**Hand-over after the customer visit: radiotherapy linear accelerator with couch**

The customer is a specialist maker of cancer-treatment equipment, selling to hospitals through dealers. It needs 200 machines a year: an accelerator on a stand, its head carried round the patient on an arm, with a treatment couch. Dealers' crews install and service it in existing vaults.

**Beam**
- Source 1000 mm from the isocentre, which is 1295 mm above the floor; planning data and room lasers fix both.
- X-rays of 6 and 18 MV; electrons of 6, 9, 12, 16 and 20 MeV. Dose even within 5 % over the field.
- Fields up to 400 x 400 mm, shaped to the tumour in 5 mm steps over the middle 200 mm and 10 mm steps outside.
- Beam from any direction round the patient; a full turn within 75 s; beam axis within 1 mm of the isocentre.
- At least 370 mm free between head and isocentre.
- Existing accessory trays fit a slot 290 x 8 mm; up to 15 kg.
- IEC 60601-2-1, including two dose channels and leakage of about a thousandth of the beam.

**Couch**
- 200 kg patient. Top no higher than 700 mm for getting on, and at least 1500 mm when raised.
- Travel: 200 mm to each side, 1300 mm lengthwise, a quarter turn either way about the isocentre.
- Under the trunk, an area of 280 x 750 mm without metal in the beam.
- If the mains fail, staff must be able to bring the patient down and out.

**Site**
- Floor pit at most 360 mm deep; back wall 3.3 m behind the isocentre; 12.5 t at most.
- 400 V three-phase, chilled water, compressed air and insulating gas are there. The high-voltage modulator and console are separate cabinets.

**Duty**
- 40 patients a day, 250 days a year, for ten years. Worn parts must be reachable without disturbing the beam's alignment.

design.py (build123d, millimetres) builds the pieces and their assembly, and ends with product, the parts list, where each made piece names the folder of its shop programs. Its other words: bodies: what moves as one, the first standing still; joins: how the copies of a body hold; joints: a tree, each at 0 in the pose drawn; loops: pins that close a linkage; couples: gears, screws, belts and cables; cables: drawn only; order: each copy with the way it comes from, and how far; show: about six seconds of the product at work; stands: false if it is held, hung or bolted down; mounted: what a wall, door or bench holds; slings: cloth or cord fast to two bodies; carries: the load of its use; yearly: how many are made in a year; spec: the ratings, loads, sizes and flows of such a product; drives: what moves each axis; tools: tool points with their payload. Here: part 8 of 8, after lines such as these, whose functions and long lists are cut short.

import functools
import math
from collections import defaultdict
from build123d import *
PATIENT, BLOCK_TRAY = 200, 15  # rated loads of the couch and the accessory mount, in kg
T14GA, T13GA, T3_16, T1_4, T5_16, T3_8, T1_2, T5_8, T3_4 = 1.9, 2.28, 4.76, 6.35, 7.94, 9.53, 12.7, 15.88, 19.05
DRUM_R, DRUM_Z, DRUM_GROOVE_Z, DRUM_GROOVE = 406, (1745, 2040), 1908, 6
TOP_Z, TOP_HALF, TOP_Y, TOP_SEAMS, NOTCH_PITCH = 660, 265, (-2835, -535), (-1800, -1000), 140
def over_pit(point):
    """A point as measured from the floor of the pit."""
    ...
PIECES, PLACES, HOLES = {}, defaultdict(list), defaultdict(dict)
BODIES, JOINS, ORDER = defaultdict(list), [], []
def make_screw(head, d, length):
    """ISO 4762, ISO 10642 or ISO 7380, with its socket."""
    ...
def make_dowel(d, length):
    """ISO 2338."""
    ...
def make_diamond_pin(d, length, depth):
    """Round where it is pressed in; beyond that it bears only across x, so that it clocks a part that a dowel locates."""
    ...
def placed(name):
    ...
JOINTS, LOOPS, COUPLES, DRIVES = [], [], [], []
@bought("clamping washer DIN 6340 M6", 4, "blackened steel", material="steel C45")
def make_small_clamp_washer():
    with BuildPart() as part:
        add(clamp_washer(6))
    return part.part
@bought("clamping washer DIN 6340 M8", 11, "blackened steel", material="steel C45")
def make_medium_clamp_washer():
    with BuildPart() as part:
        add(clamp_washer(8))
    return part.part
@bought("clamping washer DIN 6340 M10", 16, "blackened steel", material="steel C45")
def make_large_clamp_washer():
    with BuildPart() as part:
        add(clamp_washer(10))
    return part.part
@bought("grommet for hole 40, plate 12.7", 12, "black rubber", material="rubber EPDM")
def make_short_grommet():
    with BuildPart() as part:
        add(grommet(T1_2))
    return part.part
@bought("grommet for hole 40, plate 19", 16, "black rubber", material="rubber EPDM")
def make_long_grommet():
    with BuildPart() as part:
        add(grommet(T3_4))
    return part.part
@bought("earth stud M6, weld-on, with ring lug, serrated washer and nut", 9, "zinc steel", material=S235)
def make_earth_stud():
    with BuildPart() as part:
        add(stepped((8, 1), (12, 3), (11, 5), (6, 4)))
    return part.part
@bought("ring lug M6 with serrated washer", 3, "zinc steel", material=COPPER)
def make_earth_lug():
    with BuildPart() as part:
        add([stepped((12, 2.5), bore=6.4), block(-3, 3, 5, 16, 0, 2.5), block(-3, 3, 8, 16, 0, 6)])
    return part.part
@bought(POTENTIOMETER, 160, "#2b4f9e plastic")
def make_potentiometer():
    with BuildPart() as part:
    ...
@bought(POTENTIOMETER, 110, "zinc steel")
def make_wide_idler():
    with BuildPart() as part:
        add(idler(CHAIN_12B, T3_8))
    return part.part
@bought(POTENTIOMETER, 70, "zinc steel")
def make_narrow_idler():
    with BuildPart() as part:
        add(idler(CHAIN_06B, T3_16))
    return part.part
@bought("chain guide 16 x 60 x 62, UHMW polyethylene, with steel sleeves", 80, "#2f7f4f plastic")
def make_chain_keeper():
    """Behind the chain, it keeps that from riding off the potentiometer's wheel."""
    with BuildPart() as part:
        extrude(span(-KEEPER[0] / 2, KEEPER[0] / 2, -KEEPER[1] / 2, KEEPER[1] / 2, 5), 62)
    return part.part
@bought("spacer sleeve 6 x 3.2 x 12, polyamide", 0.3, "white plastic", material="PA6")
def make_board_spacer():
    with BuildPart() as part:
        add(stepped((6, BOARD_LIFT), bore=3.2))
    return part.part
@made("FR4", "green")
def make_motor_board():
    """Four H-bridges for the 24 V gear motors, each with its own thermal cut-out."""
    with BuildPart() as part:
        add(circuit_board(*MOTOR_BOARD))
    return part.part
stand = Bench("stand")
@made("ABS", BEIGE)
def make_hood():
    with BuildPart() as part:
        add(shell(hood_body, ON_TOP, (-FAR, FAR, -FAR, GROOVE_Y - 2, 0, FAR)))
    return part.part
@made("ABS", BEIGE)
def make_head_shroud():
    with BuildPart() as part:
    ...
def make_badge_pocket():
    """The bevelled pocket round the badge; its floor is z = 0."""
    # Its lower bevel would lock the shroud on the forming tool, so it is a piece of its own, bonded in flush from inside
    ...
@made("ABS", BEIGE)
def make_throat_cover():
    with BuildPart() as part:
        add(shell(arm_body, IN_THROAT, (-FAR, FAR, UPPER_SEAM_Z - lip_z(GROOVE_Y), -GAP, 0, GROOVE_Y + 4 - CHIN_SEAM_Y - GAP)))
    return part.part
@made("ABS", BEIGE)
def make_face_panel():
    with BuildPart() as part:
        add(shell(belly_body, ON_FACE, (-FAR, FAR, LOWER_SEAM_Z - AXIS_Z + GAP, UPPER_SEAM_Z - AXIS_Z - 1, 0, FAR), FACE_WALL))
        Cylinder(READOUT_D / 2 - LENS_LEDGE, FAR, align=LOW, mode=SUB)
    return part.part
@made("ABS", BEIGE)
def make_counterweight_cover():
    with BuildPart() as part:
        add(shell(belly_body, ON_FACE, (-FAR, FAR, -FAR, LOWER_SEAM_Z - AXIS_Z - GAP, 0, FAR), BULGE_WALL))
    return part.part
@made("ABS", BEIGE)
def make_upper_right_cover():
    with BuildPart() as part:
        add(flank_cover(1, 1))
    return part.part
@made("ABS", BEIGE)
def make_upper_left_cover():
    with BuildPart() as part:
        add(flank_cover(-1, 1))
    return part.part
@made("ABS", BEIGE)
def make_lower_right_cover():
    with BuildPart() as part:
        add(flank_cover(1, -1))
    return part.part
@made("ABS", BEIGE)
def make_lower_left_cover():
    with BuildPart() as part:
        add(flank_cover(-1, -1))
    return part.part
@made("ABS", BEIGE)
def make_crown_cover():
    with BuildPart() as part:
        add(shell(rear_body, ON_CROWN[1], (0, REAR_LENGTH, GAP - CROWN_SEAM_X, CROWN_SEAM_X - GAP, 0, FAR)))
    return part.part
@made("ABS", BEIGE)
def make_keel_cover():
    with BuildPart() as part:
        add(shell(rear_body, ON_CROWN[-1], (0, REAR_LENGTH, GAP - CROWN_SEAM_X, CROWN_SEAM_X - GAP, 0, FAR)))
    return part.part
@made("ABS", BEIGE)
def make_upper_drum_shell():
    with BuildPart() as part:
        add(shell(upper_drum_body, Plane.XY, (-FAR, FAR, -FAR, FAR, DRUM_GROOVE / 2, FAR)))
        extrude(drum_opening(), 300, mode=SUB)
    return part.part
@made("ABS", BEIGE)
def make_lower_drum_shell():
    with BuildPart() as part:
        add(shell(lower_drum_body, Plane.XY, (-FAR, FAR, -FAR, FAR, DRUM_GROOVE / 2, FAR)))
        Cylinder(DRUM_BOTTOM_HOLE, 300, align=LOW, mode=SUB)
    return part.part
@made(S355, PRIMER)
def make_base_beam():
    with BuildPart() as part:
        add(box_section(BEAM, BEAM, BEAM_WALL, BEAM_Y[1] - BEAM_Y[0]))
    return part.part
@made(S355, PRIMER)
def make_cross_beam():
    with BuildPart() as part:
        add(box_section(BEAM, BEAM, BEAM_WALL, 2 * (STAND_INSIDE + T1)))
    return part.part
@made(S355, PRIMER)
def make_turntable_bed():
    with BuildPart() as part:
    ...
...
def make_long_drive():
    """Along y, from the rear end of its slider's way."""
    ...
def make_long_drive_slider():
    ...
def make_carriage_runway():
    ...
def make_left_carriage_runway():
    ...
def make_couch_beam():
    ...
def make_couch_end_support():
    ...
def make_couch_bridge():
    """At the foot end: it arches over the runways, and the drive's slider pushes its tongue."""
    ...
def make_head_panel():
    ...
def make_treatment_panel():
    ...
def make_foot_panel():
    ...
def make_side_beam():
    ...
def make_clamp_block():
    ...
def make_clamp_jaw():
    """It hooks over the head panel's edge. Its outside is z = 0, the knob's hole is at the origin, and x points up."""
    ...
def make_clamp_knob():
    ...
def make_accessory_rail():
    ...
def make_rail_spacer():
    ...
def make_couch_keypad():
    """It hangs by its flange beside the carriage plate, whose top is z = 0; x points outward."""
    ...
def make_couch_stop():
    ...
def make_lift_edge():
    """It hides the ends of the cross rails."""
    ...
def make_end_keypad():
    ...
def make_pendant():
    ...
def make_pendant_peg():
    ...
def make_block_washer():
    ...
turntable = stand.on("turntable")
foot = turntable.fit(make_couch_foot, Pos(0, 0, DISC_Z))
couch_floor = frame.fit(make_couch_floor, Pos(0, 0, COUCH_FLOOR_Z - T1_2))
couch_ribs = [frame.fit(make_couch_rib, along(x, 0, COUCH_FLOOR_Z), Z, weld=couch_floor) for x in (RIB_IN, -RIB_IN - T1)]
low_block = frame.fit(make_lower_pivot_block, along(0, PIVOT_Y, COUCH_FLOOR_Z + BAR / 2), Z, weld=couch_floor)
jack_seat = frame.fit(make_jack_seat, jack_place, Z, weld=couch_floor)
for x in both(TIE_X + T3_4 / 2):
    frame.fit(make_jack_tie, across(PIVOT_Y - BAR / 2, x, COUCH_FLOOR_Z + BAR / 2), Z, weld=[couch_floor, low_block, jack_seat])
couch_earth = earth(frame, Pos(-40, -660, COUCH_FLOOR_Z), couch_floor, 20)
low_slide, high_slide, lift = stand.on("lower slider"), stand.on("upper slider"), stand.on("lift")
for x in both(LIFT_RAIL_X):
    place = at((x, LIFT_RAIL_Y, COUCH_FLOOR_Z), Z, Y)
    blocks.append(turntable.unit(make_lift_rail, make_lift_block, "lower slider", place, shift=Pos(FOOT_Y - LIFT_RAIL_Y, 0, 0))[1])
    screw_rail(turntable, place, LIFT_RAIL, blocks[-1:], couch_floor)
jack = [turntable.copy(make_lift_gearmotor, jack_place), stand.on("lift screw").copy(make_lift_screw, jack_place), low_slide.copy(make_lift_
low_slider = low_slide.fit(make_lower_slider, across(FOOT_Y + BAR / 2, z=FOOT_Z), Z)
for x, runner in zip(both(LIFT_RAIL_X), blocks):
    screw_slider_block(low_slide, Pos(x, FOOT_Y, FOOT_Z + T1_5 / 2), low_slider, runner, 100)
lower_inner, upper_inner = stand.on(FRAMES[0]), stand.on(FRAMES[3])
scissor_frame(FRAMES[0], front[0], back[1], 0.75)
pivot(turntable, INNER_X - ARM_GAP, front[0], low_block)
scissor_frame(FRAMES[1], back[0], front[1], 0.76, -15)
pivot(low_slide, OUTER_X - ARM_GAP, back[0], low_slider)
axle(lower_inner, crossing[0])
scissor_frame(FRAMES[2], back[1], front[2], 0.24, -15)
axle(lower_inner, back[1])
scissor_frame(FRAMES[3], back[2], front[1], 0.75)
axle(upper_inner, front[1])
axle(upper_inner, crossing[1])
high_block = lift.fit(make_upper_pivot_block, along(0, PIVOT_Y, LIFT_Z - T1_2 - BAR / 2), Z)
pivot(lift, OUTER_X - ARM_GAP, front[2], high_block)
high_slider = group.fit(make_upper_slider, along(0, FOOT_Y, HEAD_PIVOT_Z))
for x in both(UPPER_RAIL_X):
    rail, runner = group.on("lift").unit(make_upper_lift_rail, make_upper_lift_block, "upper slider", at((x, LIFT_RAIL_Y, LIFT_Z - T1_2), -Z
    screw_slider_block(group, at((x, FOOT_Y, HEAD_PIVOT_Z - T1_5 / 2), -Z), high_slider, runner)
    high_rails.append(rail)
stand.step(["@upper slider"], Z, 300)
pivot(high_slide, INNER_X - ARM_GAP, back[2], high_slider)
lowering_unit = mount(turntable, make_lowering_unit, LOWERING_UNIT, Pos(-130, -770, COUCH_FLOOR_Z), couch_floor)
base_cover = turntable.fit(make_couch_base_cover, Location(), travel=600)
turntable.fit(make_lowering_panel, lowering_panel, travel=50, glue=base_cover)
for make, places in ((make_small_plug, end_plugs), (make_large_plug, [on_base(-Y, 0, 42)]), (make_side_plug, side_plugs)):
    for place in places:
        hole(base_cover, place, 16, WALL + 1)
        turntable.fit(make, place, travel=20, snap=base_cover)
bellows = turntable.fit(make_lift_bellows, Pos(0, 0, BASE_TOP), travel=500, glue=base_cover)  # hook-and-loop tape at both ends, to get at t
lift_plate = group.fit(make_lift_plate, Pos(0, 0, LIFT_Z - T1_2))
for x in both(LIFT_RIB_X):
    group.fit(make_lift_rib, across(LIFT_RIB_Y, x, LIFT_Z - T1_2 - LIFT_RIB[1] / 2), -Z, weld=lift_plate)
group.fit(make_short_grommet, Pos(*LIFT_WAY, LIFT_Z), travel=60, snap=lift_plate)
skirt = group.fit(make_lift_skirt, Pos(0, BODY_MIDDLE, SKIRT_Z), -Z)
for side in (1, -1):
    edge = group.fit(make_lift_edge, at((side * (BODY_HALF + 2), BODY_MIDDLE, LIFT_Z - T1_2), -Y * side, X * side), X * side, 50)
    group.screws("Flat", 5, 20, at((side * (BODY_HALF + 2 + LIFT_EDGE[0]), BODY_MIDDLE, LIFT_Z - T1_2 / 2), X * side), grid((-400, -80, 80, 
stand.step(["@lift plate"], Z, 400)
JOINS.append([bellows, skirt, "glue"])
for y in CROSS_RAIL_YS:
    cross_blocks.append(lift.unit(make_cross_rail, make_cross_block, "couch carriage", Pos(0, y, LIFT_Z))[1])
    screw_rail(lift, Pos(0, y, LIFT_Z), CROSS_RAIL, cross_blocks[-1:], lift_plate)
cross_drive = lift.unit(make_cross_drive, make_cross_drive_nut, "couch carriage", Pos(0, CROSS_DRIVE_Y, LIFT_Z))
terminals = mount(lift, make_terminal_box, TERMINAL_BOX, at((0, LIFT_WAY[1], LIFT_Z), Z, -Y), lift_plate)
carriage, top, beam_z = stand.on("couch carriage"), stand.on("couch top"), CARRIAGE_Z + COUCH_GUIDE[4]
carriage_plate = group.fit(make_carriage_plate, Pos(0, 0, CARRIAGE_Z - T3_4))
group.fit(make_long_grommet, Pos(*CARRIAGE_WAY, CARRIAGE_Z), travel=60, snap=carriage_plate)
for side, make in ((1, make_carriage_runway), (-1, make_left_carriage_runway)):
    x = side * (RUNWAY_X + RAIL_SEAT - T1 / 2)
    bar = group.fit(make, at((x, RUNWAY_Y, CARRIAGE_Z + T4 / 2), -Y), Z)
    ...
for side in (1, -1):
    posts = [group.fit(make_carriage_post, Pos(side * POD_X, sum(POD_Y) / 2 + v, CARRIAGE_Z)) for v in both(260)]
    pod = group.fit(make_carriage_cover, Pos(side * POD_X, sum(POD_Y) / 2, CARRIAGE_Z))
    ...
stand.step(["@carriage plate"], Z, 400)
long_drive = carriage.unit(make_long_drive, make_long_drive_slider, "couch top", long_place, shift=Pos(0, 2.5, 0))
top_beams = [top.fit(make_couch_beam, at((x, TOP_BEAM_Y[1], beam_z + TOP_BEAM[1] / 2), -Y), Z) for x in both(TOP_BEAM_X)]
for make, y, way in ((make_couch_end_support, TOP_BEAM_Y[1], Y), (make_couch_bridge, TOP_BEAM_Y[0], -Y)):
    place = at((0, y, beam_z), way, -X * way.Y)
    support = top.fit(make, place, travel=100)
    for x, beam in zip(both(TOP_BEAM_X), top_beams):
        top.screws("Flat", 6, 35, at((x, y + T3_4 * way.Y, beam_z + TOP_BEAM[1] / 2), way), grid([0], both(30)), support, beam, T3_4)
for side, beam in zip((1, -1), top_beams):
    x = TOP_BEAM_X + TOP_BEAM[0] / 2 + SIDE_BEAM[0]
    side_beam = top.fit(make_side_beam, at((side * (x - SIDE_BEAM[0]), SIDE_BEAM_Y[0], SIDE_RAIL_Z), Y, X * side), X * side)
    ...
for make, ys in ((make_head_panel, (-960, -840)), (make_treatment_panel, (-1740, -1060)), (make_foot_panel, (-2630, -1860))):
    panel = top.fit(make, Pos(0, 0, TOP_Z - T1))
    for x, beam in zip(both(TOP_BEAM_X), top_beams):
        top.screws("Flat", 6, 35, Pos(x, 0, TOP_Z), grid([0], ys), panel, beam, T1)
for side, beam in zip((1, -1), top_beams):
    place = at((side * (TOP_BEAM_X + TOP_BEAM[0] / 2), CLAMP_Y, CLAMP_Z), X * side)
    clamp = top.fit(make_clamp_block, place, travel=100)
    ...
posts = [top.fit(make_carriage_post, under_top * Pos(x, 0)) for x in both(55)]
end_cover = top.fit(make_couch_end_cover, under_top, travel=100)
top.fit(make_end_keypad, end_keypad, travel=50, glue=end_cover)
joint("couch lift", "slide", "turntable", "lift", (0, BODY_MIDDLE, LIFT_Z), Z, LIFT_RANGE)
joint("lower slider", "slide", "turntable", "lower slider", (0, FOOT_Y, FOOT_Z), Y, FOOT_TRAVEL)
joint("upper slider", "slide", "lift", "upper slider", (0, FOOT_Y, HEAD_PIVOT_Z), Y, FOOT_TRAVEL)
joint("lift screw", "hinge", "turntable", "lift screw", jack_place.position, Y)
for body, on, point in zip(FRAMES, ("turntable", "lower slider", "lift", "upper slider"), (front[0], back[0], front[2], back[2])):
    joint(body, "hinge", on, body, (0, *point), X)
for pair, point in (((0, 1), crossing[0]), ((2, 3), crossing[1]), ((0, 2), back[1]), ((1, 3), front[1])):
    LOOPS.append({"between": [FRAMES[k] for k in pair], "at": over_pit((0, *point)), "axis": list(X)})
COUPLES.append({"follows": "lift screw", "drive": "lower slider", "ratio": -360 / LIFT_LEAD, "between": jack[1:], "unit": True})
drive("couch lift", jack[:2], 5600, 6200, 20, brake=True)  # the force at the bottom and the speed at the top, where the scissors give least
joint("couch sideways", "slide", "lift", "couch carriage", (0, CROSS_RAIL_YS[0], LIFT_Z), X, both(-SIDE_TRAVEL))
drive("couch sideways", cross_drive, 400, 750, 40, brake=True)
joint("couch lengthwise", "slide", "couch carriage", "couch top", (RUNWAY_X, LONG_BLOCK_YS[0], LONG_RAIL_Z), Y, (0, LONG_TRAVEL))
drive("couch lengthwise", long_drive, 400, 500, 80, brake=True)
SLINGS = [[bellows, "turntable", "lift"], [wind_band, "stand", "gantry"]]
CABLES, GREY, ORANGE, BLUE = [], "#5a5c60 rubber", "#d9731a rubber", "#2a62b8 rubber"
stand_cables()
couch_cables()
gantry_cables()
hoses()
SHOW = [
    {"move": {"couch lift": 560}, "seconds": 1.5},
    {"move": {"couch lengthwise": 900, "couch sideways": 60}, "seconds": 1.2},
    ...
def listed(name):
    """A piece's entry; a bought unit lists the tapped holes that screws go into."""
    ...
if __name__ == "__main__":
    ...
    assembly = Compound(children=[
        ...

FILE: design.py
        *[place * make_switch_post() for place in placed("Switch post")],  # Switch post
        *[place * make_guide_tray() for place in placed("Guide tray")],  # Guide tray
        *[place * make_guide_saddle() for place in placed("Guide saddle")],  # Guide saddle
        *[place * make_guide_clamp() for place in placed("Guide clamp")],  # Guide clamp
        *[place * make_shield_ring() for place in placed("Shield ring")],  # Shield ring
        *[place * make_carousel_drawer() for place in placed("Carousel drawer")],  # Carousel drawer
        *[place * make_drawer_front() for place in placed("Drawer front")],  # Drawer front
        *[place * make_drawer_guide() for place in placed("Drawer guide")],  # Drawer guide
        *[place * make_shield_deck() for place in placed("Shield deck")],  # Shield deck
        *[place * make_shield_horseshoe() for place in placed("Shield horseshoe")],  # Shield horseshoe
        *[place * make_side_shield() for place in placed("Side shield")],  # Side shield
        *[place * make_primary_collimator() for place in placed("Primary collimator")],  # Primary collimator
        *[place * make_magnet_yoke() for place in placed("Magnet yoke")],  # Magnet yoke
        *[place * make_magnet_cheek() for place in placed("Magnet cheek")],  # Magnet cheek
        *[place * make_magnet_pole() for place in placed("Magnet pole")],  # Magnet pole
        *[place * make_target_shield() for place in placed("Target shield")],  # Target shield
        *[place * make_crown_shield() for place in placed("Crown shield")],  # Crown shield
        *[place * make_magnet_coil() for place in placed("Magnet coil")],  # Magnet coil
        *[place * make_target_cylinder() for place in placed("Target cylinder")],  # Target cylinder
        *[place * make_target_rod() for place in placed("Target rod")],  # Target rod
        *[place * make_target_bar() for place in placed("Target bar")],  # Target bar
        *[place * make_target_lid() for place in placed("Target lid")],  # Target lid
        *[place * make_target_button() for place in placed("Target button")],  # Target button
        *[place * make_target_elbow() for place in placed("Target elbow")],  # Target elbow
        *[place * make_carousel_stage() for place in placed("Carousel stage")],  # Carousel stage
        *[place * make_carousel_stage_table() for place in placed("Carousel stage table")],  # Carousel stage table
        *[place * make_carousel() for place in placed("Carousel")],  # Carousel
        *[place * make_code_magnet() for place in placed("Code magnet")],  # Code magnet
        *[place * make_port_switch() for place in placed("Port switch")],  # Port switch
        *[place * make_low_energy_filter() for place in placed("Low energy filter")],  # Low energy filter
        *[place * make_high_energy_filter() for place in placed("High energy filter")],  # High energy filter
        *[place * make_filter_core() for place in placed("Filter core")],  # Filter core
        *[place * make_foil_holder() for place in placed("Foil holder")],  # Foil holder
        *[place * make_upper_foil(6) for place in placed("Upper foil 6 MeV")],  # Upper foil 6 MeV
        *[place * make_lower_foil(6) for place in placed("Lower foil 6 MeV")],  # Lower foil 6 MeV
        *[place * make_upper_foil(9) for place in placed("Upper foil 9 MeV")],  # Upper foil 9 MeV
        *[place * make_lower_foil(9) for place in placed("Lower foil 9 MeV")],  # Lower foil 9 MeV
        *[place * make_upper_foil(12) for place in placed("Upper foil 12 MeV")],  # Upper foil 12 MeV
        *[place * make_lower_foil(12) for place in placed("Lower foil 12 MeV")],  # Lower foil 12 MeV
        *[place * make_upper_foil(16) for place in placed("Upper foil 16 MeV")],  # Upper foil 16 MeV
        *[place * make_lower_foil(16) for place in placed("Lower foil 16 MeV")],  # Lower foil 16 MeV
        *[place * make_upper_foil(20) for place in placed("Upper foil 20 MeV")],  # Upper foil 20 MeV
        *[place * make_lower_foil(20) for place in placed("Lower foil 20 MeV")],  # Lower foil 20 MeV
        *[place * make_ion_chamber() for place in placed("Ion chamber")],  # Ion chamber
        *[place * make_gun_driver() for place in placed("Gun driver")],  # Gun driver
        *[place * make_pump_supply() for place in placed("Pump supply")],  # Pump supply
        *[place * make_coil_supply() for place in placed("Coil supply")],  # Coil supply
        *[place * make_dose_amplifier() for place in placed("Dose amplifier")],  # Dose amplifier
        *[place * make_leaf_controller() for place in placed("Leaf controller")],  # Leaf controller
        *[place * make_interlock_board() for place in placed("Interlock board")],  # Interlock board
        *[place * make_supply_manifold() for place in placed("Supply manifold")],  # Supply manifold
        *[place * make_return_manifold() for place in placed("Return manifold")],  # Return manifold
        *[place * make_head_gearmotor() for place in placed("Head gearmotor")],  # Head gearmotor
        *[place * make_head_gearmotor_shaft() for place in placed("Head gearmotor shaft")],  # Head gearmotor shaft
        *[place * make_screw("Cap", 12, 100) for place in placed("Cap screw M12x100")],  # Cap screw M12x100
        *[place * make_screw("Cap", 16, 140) for place in placed("Cap screw M16x140")],  # Cap screw M16x140
        *[place * make_screw("Flat", 12, 140) for place in placed("Flat screw M12x140")],  # Flat screw M12x140
        *[place * make_screw("Flat", 4, 16) for place in placed("Flat screw M4x16")],  # Flat screw M4x16
        *[place * make_screw("Cap", 6, 25) for place in placed("Cap screw M6x25")],  # Cap screw M6x25
        *[place * make_screw("Flat", 8, 30) for place in placed("Flat screw M8x30")],  # Flat screw M8x30
        *[place * make_screw("Cap", 8, 90) for place in placed("Cap screw M8x90")],  # Cap screw M8x90
        *[place * make_screw("Cap", 6, 55) for place in placed("Cap screw M6x55")],  # Cap screw M6x55
        *[place * make_screw("Cap", 12, 70) for place in placed("Cap screw M12x70")],  # Cap screw M12x70
        *[place * make_screw("Cap", 3, 8) for place in placed("Cap screw M3x8")],  # Cap screw M3x8
        *[place * make_screw("Cap", 5, 20) for place in placed("Cap screw M5x20")],  # Cap screw M5x20
        *[place * make_window_bezel() for place in placed("Window bezel")],  # Window bezel
        *[place * make_window_pane() for place in placed("Window pane")],  # Window pane
        *[place * make_readout_mask() for place in placed("Readout mask")],  # Readout mask
        *[place * make_display() for place in placed("Display")],  # Display
        *[place * make_readout_board() for place in placed("Readout board")],  # Readout board
        *[place * make_type_plate() for place in placed("Type plate")],  # Type plate
        *[place * make_head_badge() for place in placed("Head badge")],  # Head badge
        *[place * make_readout_index() for place in placed("Readout index")],  # Readout index
        *[place * make_distance_indicator() for place in placed("Distance indicator")],  # Distance indicator
        *[place * make_indicator_window() for place in placed("Indicator window")],  # Indicator window
        *[place * make_name_plate() for place in placed("Name plate")],  # Name plate
        *[place * make_cover_insert() for place in placed("Cover insert")],  # Cover insert
        *[place * make_cover_bush() for place in placed("Cover bush")],  # Cover bush
        *[place * make_screw("Flat", 5, 14) for place in placed("Flat screw M5x14")],  # Flat screw M5x14
        *[place * make_screw("Flat", 6, 25) for place in placed("Flat screw M6x25")],  # Flat screw M6x25
        *[place * make_head_inner_ring() for place in placed("Head inner ring")],  # Head inner ring
        *[place * make_head_outer_ring() for place in placed("Head outer ring")],  # Head outer ring
        *[place * make_head_sprocket() for place in placed("Head sprocket")],  # Head sprocket
        *[place * make_head_pinion() for place in placed("Head pinion")],  # Head pinion
        *[place * make_head_chain() for place in placed("Head chain")],  # Head chain
        *[place * make_head_spacer() for place in placed("Head spacer")],  # Head spacer
        *[place * make_collimator_roof() for place in placed("Collimator roof")],  # Collimator roof
        *[place * make_upper_jaw() for place in placed("Upper jaw")],  # Upper jaw
        *[place * make_lower_jaw() for place in placed("Lower jaw")],  # Lower jaw
        *[place * make_upper_jaw_track() for place in placed("Upper jaw track")],  # Upper jaw track
        *[place * make_lower_jaw_track() for place in placed("Lower jaw track")],  # Lower jaw track
        *[place * make_jaw_box_wall() for place in placed("Jaw box wall")],  # Jaw box wall
        *[place * make_jaw_roller() for place in placed("Jaw roller")],  # Jaw roller
        *[place * make_drive_roller() for place in placed("Drive roller")],  # Drive roller
        *[place * make_drive_pin() for place in placed("Drive pin")],  # Drive pin
        *[place * make_upper_jaw_fork() for place in placed("Upper jaw fork")],  # Upper jaw fork
        *[place * make_lower_jaw_fork() for place in placed("Lower jaw fork")],  # Lower jaw fork
        *[place * make_jaw_drive() for place in placed("Jaw drive")],  # Jaw drive
        *[place * make_jaw_drive_nut() for place in placed("Jaw drive nut")],  # Jaw drive nut
        *[place * make_lower_jaw_drive() for place in placed("Lower jaw drive")],  # Lower jaw drive
        *[place * make_lower_jaw_slider() for place in placed("Lower jaw slider")],  # Lower jaw slider
        *[place * make_bank_drive() for place in placed("Bank drive")],  # Bank drive
        *[place * make_bank_drive_nut() for place in placed("Bank drive nut")],  # Bank drive nut
        *[place * make_bank_rail() for place in placed("Bank rail")],  # Bank rail
        *[place * make_bank_block() for place in placed("Bank block")],  # Bank block
        *[place * make_bank_side() for place in placed("Bank side")],  # Bank side
        *[place * make_leaf_comb() for place in placed("Leaf comb")],  # Leaf comb
        *[place * make_upper_leaf_comb() for place in placed("Upper leaf comb")],  # Upper leaf comb
        *[place * make_motor_plate() for place in placed("Motor plate")],  # Motor plate
        *[place * make_thin_outer_leaf() for place in placed("Thin outer leaf")],  # Thin outer leaf
        *[place * make_thin_lower_outer_leaf() for place in placed("Thin lower outer leaf")],  # Thin lower outer leaf
        *[place * make_thin_inner_leaf() for place in placed("Thin inner leaf")],  # Thin inner leaf
        *[place * make_thin_upper_inner_leaf() for place in placed("Thin upper inner leaf")],  # Thin upper inner leaf
        *[place * make_thick_outer_leaf() for place in placed("Thick outer leaf")],  # Thick outer leaf
        *[place * make_thick_lower_outer_leaf() for place in placed("Thick lower outer leaf")],  # Thick lower outer leaf
        *[place * make_thick_inner_leaf() for place in placed("Thick inner leaf")],  # Thick inner leaf
        *[place * make_thick_upper_inner_leaf() for place in placed("Thick upper inner leaf")],  # Thick upper inner leaf
        *[place * make_leaf_motor() for place in placed("Leaf motor")],  # Leaf motor
        *[place * make_leaf_nut() for place in placed("Leaf nut")],  # Leaf nut
        *[place * make_leaf_board() for place in placed("Leaf board")],  # Leaf board
        *[place * make_board_standoff() for place in placed("Board standoff")],  # Board standoff
        *[place * make_leaf_light_barrier() for place in placed("Leaf light barrier")],  # Leaf light barrier
        *[place * make_cable_wrap_case() for place in placed("Cable wrap case")],  # Cable wrap case
        *[place * make_cable_wrap_rotor() for place in placed("Cable wrap rotor")],  # Cable wrap rotor
        *[place * make_mirror_holder() for place in placed("Mirror holder")],  # Mirror holder
        *[place * make_field_mirror() for place in placed("Field mirror")],  # Field mirror
        *[place * make_field_lamp() for place in placed("Field lamp")],  # Field lamp
        *[place * make_lamp_holder() for place in placed("Lamp holder")],  # Lamp holder
        *[place * make_shell_lug() for place in placed("Shell lug")],  # Shell lug
        *[place * make_collimator_floor() for place in placed("Collimator floor")],  # Collimator floor
        *[place * make_crosshair() for place in placed("Crosshair")],  # Crosshair
        *[place * make_drum_trim() for place in placed("Drum trim")],  # Drum trim
        *[place * make_control_inset() for place in placed("Control inset")],  # Control inset
        *[place * make_accessory_mount() for place in placed("Accessory mount")],  # Accessory mount
        *[place * make_accessory_latch() for place in placed("Accessory latch")],  # Accessory latch
        *[place * make_dowel(8, 35) for place in placed("Dowel 8x35")],  # Dowel 8x35
        *[place * make_screw("Flat", 6, 35) for place in placed("Flat screw M6x35")],  # Flat screw M6x35
        *[place * make_screw("Flat", 4, 12) for place in placed("Flat screw M4x12")],  # Flat screw M4x12
        *[place * make_screw("Cap", 3, 35) for place in placed("Cap screw M3x35")],  # Cap screw M3x35
        *[place * make_screw("Cap", 4, 35) for place in placed("Cap screw M4x35")],  # Cap screw M4x35
        *[place * make_screw("Cap", 8, 45) for place in placed("Cap screw M8x45")],  # Cap screw M8x45
        *[place * make_screw("Cap", 5, 30) for place in placed("Cap screw M5x30")],  # Cap screw M5x30
        *[place * make_screw("Flat", 4, 20) for place in placed("Flat screw M4x20")],  # Flat screw M4x20
        *[place * make_screw("Flat", 3, 16) for place in placed("Flat screw M3x16")],  # Flat screw M3x16
        *[place * make_screw("Cap", 4, 20) for place in placed("Cap screw M4x20")],  # Cap screw M4x20
        *[place * make_screw("Flat", 5, 20) for place in placed("Flat screw M5x20")],  # Flat screw M5x20
        *[place * make_couch_foot() for place in placed("Couch foot")],  # Couch foot
        *[place * make_couch_floor() for place in placed("Couch floor")],  # Couch floor
        *[place * make_couch_rib() for place in placed("Couch rib")],  # Couch rib
        *[place * make_lower_pivot_block() for place in placed("Lower pivot block")],  # Lower pivot block
        *[place * make_upper_pivot_block() for place in placed("Upper pivot block")],  # Upper pivot block
        *[place * make_upper_slider() for place in placed("Upper slider")],  # Upper slider
        *[place * make_lower_slider() for place in placed("Lower slider")],  # Lower slider
        *[place * make_jack_seat() for place in placed("Jack seat")],  # Jack seat
        *[place * make_jack_tie() for place in placed("Jack tie")],  # Jack tie
        *[place * make_inner_scissor_arm() for place in placed("Inner scissor arm")],  # Inner scissor arm
        *[place * make_outer_scissor_arm() for place in placed("Outer scissor arm")],  # Outer scissor arm
        *[place * make_inner_scissor_tube() for place in placed("Inner scissor tube")],  # Inner scissor tube
        *[place * make_outer_scissor_tube() for place in placed("Outer scissor tube")],  # Outer scissor tube
        *[place * make_pivot_bush() for place in placed("Pivot bush")],  # Pivot bush
        *[place * make_pivot_axle() for place in placed("Pivot axle")],  # Pivot axle
        *[place * make_axle_washer() for place in placed("Axle washer")],  # Axle washer
        *[place * make_pivot_sleeve() for place in placed("Pivot sleeve")],  # Pivot sleeve
        *[place * make_lift_rail() for place in placed("Lift rail")],  # Lift rail
        *[place * make_lift_block() for place in placed("Lift block")],  # Lift block
        *[place * make_upper_lift_rail() for place in placed("Upper lift rail")],  # Upper lift rail
        *[place * make_upper_lift_block() for place in placed("Upper lift block")],  # Upper lift block

        *[place * make_cross_rail() for place in placed("Cross rail")],  # Cross rail
        *[place * make_cross_block() for place in placed("Cross block")],  # Cross block
        *[place * make_long_rail() for place in placed("Long rail")],  # Long rail
        *[place * make_long_block() for place in placed("Long block")],  # Long block
        *[place * make_lift_gearmotor() for place in placed("Lift gearmotor")],  # Lift gearmotor
        *[place * make_lift_screw() for place in placed("Lift screw")],  # Lift screw
        *[place * make_lift_nut() for place in placed("Lift nut")],  # Lift nut
        *[place * make_lowering_unit() for place in placed("Lowering unit")],  # Lowering unit
        *[place * make_lowering_panel() for place in placed("Lowering panel")],  # Lowering panel
        *[place * make_small_plug() for place in placed("Small plug")],  # Small plug
        *[place * make_large_plug() for place in placed("Large plug")],  # Large plug
        *[place * make_side_plug() for place in placed("Side plug")],  # Side plug
        *[place * make_couch_base_cover() for place in placed("Couch base cover")],  # Couch base cover
        *[place * make_lift_skirt() for place in placed("Lift skirt")],  # Lift skirt
        *[place * make_carriage_cover() for place in placed("Carriage cover")],  # Carriage cover
        *[place * make_carriage_strip() for place in placed("Carriage strip")],  # Carriage strip
        *[place * make_couch_end_cover() for place in placed("Couch end cover")],  # Couch end cover
        *[place * make_carriage_post() for place in placed("Carriage post")],  # Carriage post
        *[place * make_lift_bellows() for place in placed("Lift bellows")],  # Lift bellows
        *[place * make_lift_plate() for place in placed("Lift plate")],  # Lift plate
        *[place * make_lift_rib() for place in placed("Lift rib")],  # Lift rib
        *[place * make_terminal_box() for place in placed("Terminal box")],  # Terminal box
        *[place * make_carriage_plate() for place in placed("Carriage plate")],  # Carriage plate
        *[place * make_cross_drive() for place in placed("Cross drive")],  # Cross drive
        *[place * make_cross_drive_nut() for place in placed("Cross drive nut")],  # Cross drive nut
        *[place * make_long_drive() for place in placed("Long drive")],  # Long drive
        *[place * make_long_drive_slider() for place in placed("Long drive slider")],  # Long drive slider
        *[place * make_carriage_runway() for place in placed("Carriage runway")],  # Carriage runway
        *[place * make_left_carriage_runway() for place in placed("Left carriage runway")],  # Left carriage runway
        *[place * make_couch_beam() for place in placed("Couch beam")],  # Couch beam
        *[place * make_couch_end_support() for place in placed("Couch end support")],  # Couch end support
        *[place * make_couch_bridge() for place in placed("Couch bridge")],  # Couch bridge
        *[place * make_head_panel() for place in placed("Head panel")],  # Head panel
        *[place * make_treatment_panel() for place in placed("Treatment panel")],  # Treatment panel
        *[place * make_foot_panel() for place in placed("Foot panel")],  # Foot panel
        *[place * make_accessory_rail() for place in placed("Accessory rail")],  # Accessory rail
        *[place * make_rail_spacer() for place in placed("Rail spacer")],  # Rail spacer
        *[place * make_couch_keypad() for place in placed("Couch keypad")],  # Couch keypad
        *[place * make_end_keypad() for place in placed("End keypad")],  # End keypad
        *[place * make_pendant() for place in placed("Pendant")],  # Pendant
        *[place * make_pendant_peg() for place in placed("Pendant peg")],  # Pendant peg
        *[place * make_block_washer() for place in placed("Block washer")],  # Block washer
        *[place * make_screw("Cap", 6, 45) for place in placed("Cap screw M6x45")],  # Cap screw M6x45
        *[place * make_screw("Flat", 5, 16) for place in placed("Flat screw M5x16")],  # Flat screw M5x16
        *[place * make_screw("Flat", 10, 35) for place in placed("Flat screw M10x35")],  # Flat screw M10x35
        *[place * make_screw("Flat", 5, 25) for place in placed("Flat screw M5x25")],  # Flat screw M5x25
        *[place * make_screw("Flat", 6, 60) for place in placed("Flat screw M6x60")],  # Flat screw M6x60
        *[place * make_short_door_strip() for place in placed("Short door strip")],  # Short door strip
        *[place * make_wind_up_trough() for place in placed("Wind up trough")],  # Wind up trough
        *[place * make_wind_up_drum() for place in placed("Wind up drum")],  # Wind up drum
        *[place * make_trough_wall() for place in placed("Trough wall")],  # Trough wall
        *[place * make_trough_lug() for place in placed("Trough lug")],  # Trough lug
        *[place * make_drum_flange() for place in placed("Drum flange")],  # Drum flange
        *[place * make_wind_up_band() for place in placed("Wind up band")],  # Wind up band
        *[place * make_moving_bulkhead() for place in placed("Moving bulkhead")],  # Moving bulkhead
        *[place * make_fixed_bulkhead() for place in placed("Fixed bulkhead")],  # Fixed bulkhead
        *[place * make_inset_key() for place in placed("Inset key")],  # Inset key
        *[place * make_inset_lamp() for place in placed("Inset lamp")],  # Inset lamp
        *[place * make_inset_bar() for place in placed("Inset bar")],  # Inset bar
        *[place * make_inset_display() for place in placed("Inset display")],  # Inset display
        *[place * make_inset_bezel() for place in placed("Inset bezel")],  # Inset bezel
        *[place * make_tray_keeper() for place in placed("Tray keeper")],  # Tray keeper
        *[place * make_code_reader() for place in placed("Code reader")],  # Code reader
        *[place * make_side_beam() for place in placed("Side beam")],  # Side beam
        *[place * make_clamp_block() for place in placed("Clamp block")],  # Clamp block
        *[place * make_clamp_jaw() for place in placed("Clamp jaw")],  # Clamp jaw
        *[place * make_clamp_knob() for place in placed("Clamp knob")],  # Clamp knob
        *[place * make_couch_stop() for place in placed("Couch stop")],  # Couch stop
        *[place * make_lift_edge() for place in placed("Lift edge")],  # Lift edge
        *[place * make_badge_pocket() for place in placed("Badge pocket")],  # Badge pocket
        *[place * make_diamond_pin(10, 60, 18) for place in placed("Diamond pin 10x60")],  # Diamond pin 10x60
        *[place * make_diamond_pin(16, 60, 25) for place in placed("Diamond pin 16x60")],  # Diamond pin 16x60
        *[place * make_diamond_pin(8, 35, 13) for place in placed("Diamond pin 8x35")],  # Diamond pin 8x35
    ])

product = {
    "name": "Radiotherapy linear accelerator",
    "yearly": 200,
    "pieces": {name: listed(name) for name in PIECES},
    "bodies": dict(BODIES),
    "joins": JOINS,
    "joints": JOINTS,
    "loops": LOOPS,
    "couples": COUPLES,
    "drives": DRIVES,
    "slings": SLINGS,
    "cables": CABLES,
    "order": ORDER,
    "show": SHOW,
    "tools": [
        {"on": "Treatment panel-1", "at": over_pit((0, sum(TOP_SEAMS) / 2, TOP_Z)), "payload_kg": PATIENT},
        {"on": accessory_mount, "at": over_pit((0, 0, DRUM_Z[0] - T3_4)), "payload_kg": BLOCK_TRAY},
    ],
    "carries": [{"on": ["Head panel-1", "Treatment panel-1", "Foot panel-1"], "newtons": 9.81 * PATIENT}],
    "stands": False,
    "mounted": beams,  # grouted into the floor pit
    "spec": {
        "grams": 11_100_000,
        "volts": 400,
        "flows": [
            *[{"of": "water", "bar": 5, **{mouth: over_pit((end * Pos(0, 0, -3)).position) for mouth, end in zip(("in", "out"), ends)}, "bore": 6.5} for ends in tube_ends],
            {"of": "water", "bar": 5, **{mouth: over_pit((elbow * Pos(16, 0, 7.5)).position) for mouth, elbow in zip(("in", "out"), target_elbows)}, "bore": 2.5},
        ],
    },
}
